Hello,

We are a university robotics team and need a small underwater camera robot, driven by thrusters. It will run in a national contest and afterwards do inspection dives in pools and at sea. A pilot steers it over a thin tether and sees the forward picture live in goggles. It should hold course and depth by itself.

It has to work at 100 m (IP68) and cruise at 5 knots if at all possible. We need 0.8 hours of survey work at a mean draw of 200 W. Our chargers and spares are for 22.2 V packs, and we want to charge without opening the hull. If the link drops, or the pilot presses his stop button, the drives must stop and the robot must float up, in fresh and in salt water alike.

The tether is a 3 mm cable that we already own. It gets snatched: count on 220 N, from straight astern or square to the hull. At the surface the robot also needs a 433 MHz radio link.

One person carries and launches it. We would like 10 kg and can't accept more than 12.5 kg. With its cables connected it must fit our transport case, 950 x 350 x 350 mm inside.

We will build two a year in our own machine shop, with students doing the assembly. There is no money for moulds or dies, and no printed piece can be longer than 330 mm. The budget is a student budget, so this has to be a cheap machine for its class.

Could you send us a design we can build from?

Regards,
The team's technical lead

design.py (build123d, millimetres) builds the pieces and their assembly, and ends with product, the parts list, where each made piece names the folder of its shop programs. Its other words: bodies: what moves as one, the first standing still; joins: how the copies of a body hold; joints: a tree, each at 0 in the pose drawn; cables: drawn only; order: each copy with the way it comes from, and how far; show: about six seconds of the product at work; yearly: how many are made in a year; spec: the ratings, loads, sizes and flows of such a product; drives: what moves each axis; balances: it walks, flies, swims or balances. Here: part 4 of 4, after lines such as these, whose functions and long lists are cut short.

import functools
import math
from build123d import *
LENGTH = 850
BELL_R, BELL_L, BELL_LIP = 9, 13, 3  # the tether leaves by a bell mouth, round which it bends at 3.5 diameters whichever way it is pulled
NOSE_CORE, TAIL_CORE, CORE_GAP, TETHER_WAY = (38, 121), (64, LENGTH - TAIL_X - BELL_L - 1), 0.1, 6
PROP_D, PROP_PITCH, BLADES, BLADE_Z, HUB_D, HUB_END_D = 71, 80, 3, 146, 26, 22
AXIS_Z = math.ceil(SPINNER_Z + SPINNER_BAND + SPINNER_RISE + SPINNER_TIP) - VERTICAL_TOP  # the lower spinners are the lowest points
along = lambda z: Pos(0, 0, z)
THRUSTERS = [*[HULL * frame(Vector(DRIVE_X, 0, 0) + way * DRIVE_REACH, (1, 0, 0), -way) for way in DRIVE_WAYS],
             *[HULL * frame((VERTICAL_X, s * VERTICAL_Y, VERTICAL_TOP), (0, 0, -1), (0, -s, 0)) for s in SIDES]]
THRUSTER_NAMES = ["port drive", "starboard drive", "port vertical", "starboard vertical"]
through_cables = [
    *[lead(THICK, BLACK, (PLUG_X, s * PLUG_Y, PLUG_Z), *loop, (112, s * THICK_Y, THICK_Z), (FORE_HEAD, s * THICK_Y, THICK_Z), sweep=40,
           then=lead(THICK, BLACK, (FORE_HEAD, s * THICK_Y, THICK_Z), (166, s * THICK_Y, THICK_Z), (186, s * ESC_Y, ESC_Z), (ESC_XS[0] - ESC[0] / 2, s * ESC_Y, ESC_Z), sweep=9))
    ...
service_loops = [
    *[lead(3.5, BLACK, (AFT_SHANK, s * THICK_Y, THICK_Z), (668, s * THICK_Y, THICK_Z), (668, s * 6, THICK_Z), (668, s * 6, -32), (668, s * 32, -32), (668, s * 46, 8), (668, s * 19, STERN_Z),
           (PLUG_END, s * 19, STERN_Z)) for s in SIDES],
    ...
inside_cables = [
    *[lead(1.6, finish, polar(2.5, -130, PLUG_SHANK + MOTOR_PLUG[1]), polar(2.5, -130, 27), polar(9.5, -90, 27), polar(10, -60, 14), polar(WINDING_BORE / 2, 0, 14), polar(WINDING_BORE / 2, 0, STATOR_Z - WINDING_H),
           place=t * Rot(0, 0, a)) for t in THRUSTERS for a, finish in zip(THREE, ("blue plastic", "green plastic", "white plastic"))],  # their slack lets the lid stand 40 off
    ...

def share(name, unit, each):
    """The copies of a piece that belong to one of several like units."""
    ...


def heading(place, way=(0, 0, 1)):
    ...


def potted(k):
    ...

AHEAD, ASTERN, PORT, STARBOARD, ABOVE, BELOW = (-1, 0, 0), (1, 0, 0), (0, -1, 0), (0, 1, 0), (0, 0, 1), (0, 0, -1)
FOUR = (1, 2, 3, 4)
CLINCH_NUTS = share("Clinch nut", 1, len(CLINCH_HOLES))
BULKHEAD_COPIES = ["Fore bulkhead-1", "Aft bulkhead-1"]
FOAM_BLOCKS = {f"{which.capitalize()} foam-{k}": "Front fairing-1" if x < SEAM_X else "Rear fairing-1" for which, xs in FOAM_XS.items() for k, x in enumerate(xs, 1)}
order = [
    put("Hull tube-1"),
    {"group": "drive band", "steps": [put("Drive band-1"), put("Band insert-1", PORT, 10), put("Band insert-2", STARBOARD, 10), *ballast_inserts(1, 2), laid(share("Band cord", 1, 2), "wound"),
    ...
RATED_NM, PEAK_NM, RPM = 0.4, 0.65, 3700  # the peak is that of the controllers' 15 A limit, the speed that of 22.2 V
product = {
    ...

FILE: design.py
    "joins": [
        *[[*potted(k), "glue"] for k in range(1, 10)],
        *[[name, "Hull tube-1", "clamp"] for name in ("Cone ring-1", "Cone ring-2", "Drive band-1", "Stern band-1")],
        *[[f"Cone ring-{k}", cone_copy, "clamp"] for k, cone_copy in ((1, "Nose cone-1"), (2, "Tail cone-1"))],
        *[[f"Cone ring-{k}", held, "snap"] for k, cone_copy in ((1, "Nose cone-1"), (2, "Tail cone-1")) for held in (f"End cap-{k}", cone_copy)],
        *[[name, "Hull tube-1", "snap"] for name in ("Drive band-1", "Stern band-1")], *[[f"Band cord-{k}", "Drive band-1" if k < 3 else "Stern band-1", "glue"] for k in FOUR],
        ["Tether grip-1", "Tether eye, thread lock-1", "linked"],
        ["Front fairing-1", "Rear fairing-1", "glue"], ["Nose foam-1", "Nose cone-1", "glue"], ["Tail foam-1", "Tail cone-1", "glue"], ["Battery pad-1", "Tray-1", "glue"], ["Antenna-1", "Antenna foot-1", "glue"], ["Camera module-1", "Camera housing-1", "glue"],
        # Inserts and sleeves are knurled and set with heat, not pressed cold
        *[[f"Band insert-{k}", "Drive band-1" if k < 3 else "Stern band-1", "press"] for k in range(1, 9)],
        *[[f"Ballast insert-{k}", "Drive band-1" if k < 3 else "Stern band-1", "press"] for k in FOUR],
        *[[f"Saddle sleeve-{k}", "Drive band-1", "press"] for k in (1, 2)],
        *[[f"Foot insert-{k}", "Rear fairing-1", "press"] for k in (1, 2)], *[[f"Ledge insert-{k}", BULKHEAD_COPIES[k > 2], "press"] for k in FOUR],
        *[[f"Leak probe-{k}", BULKHEAD_COPIES[k - 1], "glue"] for k in (1, 2)], *[[f"Battery strap-{k}", "Battery-1", "tie"] for k in (1, 2)],
        *[[name, "Tray-1", "press"] for name in CLINCH_NUTS],
        *[[block, half, "glue"] for block, half in FOAM_BLOCKS.items()],
        *[[f"{tie_name}-{k}", held, "tie"] for tie_name, pair in (("Cable tie", ("Depth sensor-1", "Drive band-1")), ("Camera tie", ("Camera housing-1", "Nose cone-1"))) for k in (1, 2) for held in pair],
        *[join for k in FOUR for join in (
            [f"Speed controller-{k}", "Tray-1", "glue"],  # with heat-conducting adhesive
            [f"Spinner-{k}", f"Propeller shaft-{k}", "glue"],  # no bond but removable thread lock, for the propellers turn both ways
            *[[name, f"End shield-{k}", "glue"] for name in share("Lead grommet", k, 3)],
            [f"End shield-{k}", f"Motor can-{k}", "press"], [f"Motor stator-{k}", f"Motor can-{k}", "glue"],
            *[[f"{name}-{k}", f"Propeller shaft-{k}", "glue"] for name in ("Motor rotor", "Rotor spacer")],
            *[[f"{end} bearing inner ring-{k}", f"Propeller shaft-{k}", "press"] for end in ("Front", "Rear")],
            *[[name, f"Seal housing-{k}", "press"] for name in share("Shaft seal", k, 2)],
            [f"Clamp liner-{k}", f"Motor can-{k}", "clamp"], [f"Outer clamp-{k}", f"Clamp liner-{k}", "clamp"], [f"Inner clamp-{k}", f"Clamp liner-{k}", "clamp"])],
    ],
    "joints": [{"name": name, "type": "hinge", "on": "hull", "moves": f"{name} rotor", "at": list((t * along(BLADE_Z)).position), "axis": list(heading(t))} for name, t in zip(THRUSTER_NAMES, THRUSTERS)],
    "drives": [{"joint": name, "by": [f"Motor stator-{k}", f"Motor rotor-{k}"], "rated": RATED_NM, "peak": PEAK_NM, "speed": RPM * 6, "brake": False} for k, name in enumerate(THRUSTER_NAMES, 1)],
    "balances": True,
    # Rails
    #   22.2 V, 36 A with all four motors at their rating and 60 A at their peak: battery (cut-out at 80 A), 70 A fuse, 70 A relay, distribution block, on 8 mm2 silicone wire;
    #   from there a 15 A fuse and a 1.5 mm2 pair to each speed controller.
    #   22.2 V, 0.3 A, on 0.75 mm2: from the battery's side of the main fuse through the 5 A control fuse, the stern connector and the main switch to the control board,
    #   which feeds the relay's coil and the depth sensor. A blown drive fuse leaves the link and the camera alive.
    #   5 V, 0.5 A: the board's converter, for the microcontroller, inertial and radio modules, line driver, camera and leak probes.
    #   Precharge, 22.2 V, 1.1 A falling to 60 mA: from the board's plug bus through 22 ohm and the block's 2 A fuse. The relay closes on 2 V at most, about 50 A.
    #   Charging, 25.2 V at up to 3 A, with the hull shut, on 0.75 mm2: from the rear cap's charging socket through the main switch's charging position, the stern connector and
    #   the 5 A control fuse to the battery's side of the main fuse, and back from the block's minus. The charger sees the pack's voltage, and the control board is off.
    #   With the switch at on or off, the socket reaches the battery only through the blocking diode and the 7.5 A charge fuse: wet, it is dead, and a short or a reversed charger draws nothing.
    # Loads and inputs
    #   Each motor, 9 A rated: a 30 A speed controller that senses the current and limits it to 15 A, by a three-core 6 mm cable, a penetrator and the can's connector
    #   (the vertical pair by the stern connector too); its pulses come from the plugs esc 1 to 4.
    #   Relay coil, 70 mA: plug coil. It drops, and cuts all drives, on loss of the link and when the console's stop button opens the tether's loop.
    #   Stop button: a 5 V, 21 mA loop on two cores of the tether, clamped at the board, lights an opto-coupler; without it neither relay nor precharge can be on.
    #   Voltage behind the relay: the second core of plug bus. After every stop the relay waits for it to rise; if it stands with the relay dropped, the contacts are welded,
    #   and the controller stops all pulses, warns the pilot and won't arm again.
    #   A leak warns the pilot and leaves him the drives, to bring it up.
    # Depth sensor: plug depth. Camera: plug camera. Tether: plug tether. Antenna: the radio module.
    #   Leak probes: plugs leak fore and leak aft. Battery thermistor: plug battery.
    # Each plug that carries a supply is of a series or pin count of its own; the two-way XH plugs all carry a signal and ground.
    "cables": through_cables + service_loops + inside_cables,
    "order": order,
    "show": [
        {"move": dict(zip(THRUSTER_NAMES, turns)), "seconds": seconds, "steady": True} for turns, seconds in (
            ((-1080, 1080, 0, 0), 1.5), ((-2160, 2160, -1080, 1080), 1.5), ((-2880, 1440, -1080, 1080), 1), ((-3240, 1800, -360, 1800), 1), ((-2520, 1080, -360, 1800), 1))],
    # With its cables and six ballast discs it weighs 11.09 kg and displaces 11.24 litres: it lies level in fresh water, with 130 g of lift, and rises when the drives stop. The sea takes nine discs more.
    "spec": {"size": [LENGTH, None, None], "grams": 10000, "depth_m": 100, "volts": 22.2, "watts": 200, "ip": 68, "run_hours": 0.8,
             "loads": [{"on": "Tether eye, thread lock-1", "newtons": 220, "way": list(ASTERN)}, {"on": "Tail cone-1", "newtons": 220, "way": list(ABOVE), "at": [LENGTH - BELL_R / 2, 0, AXIS_Z + TETHER_WAY]}]},
}
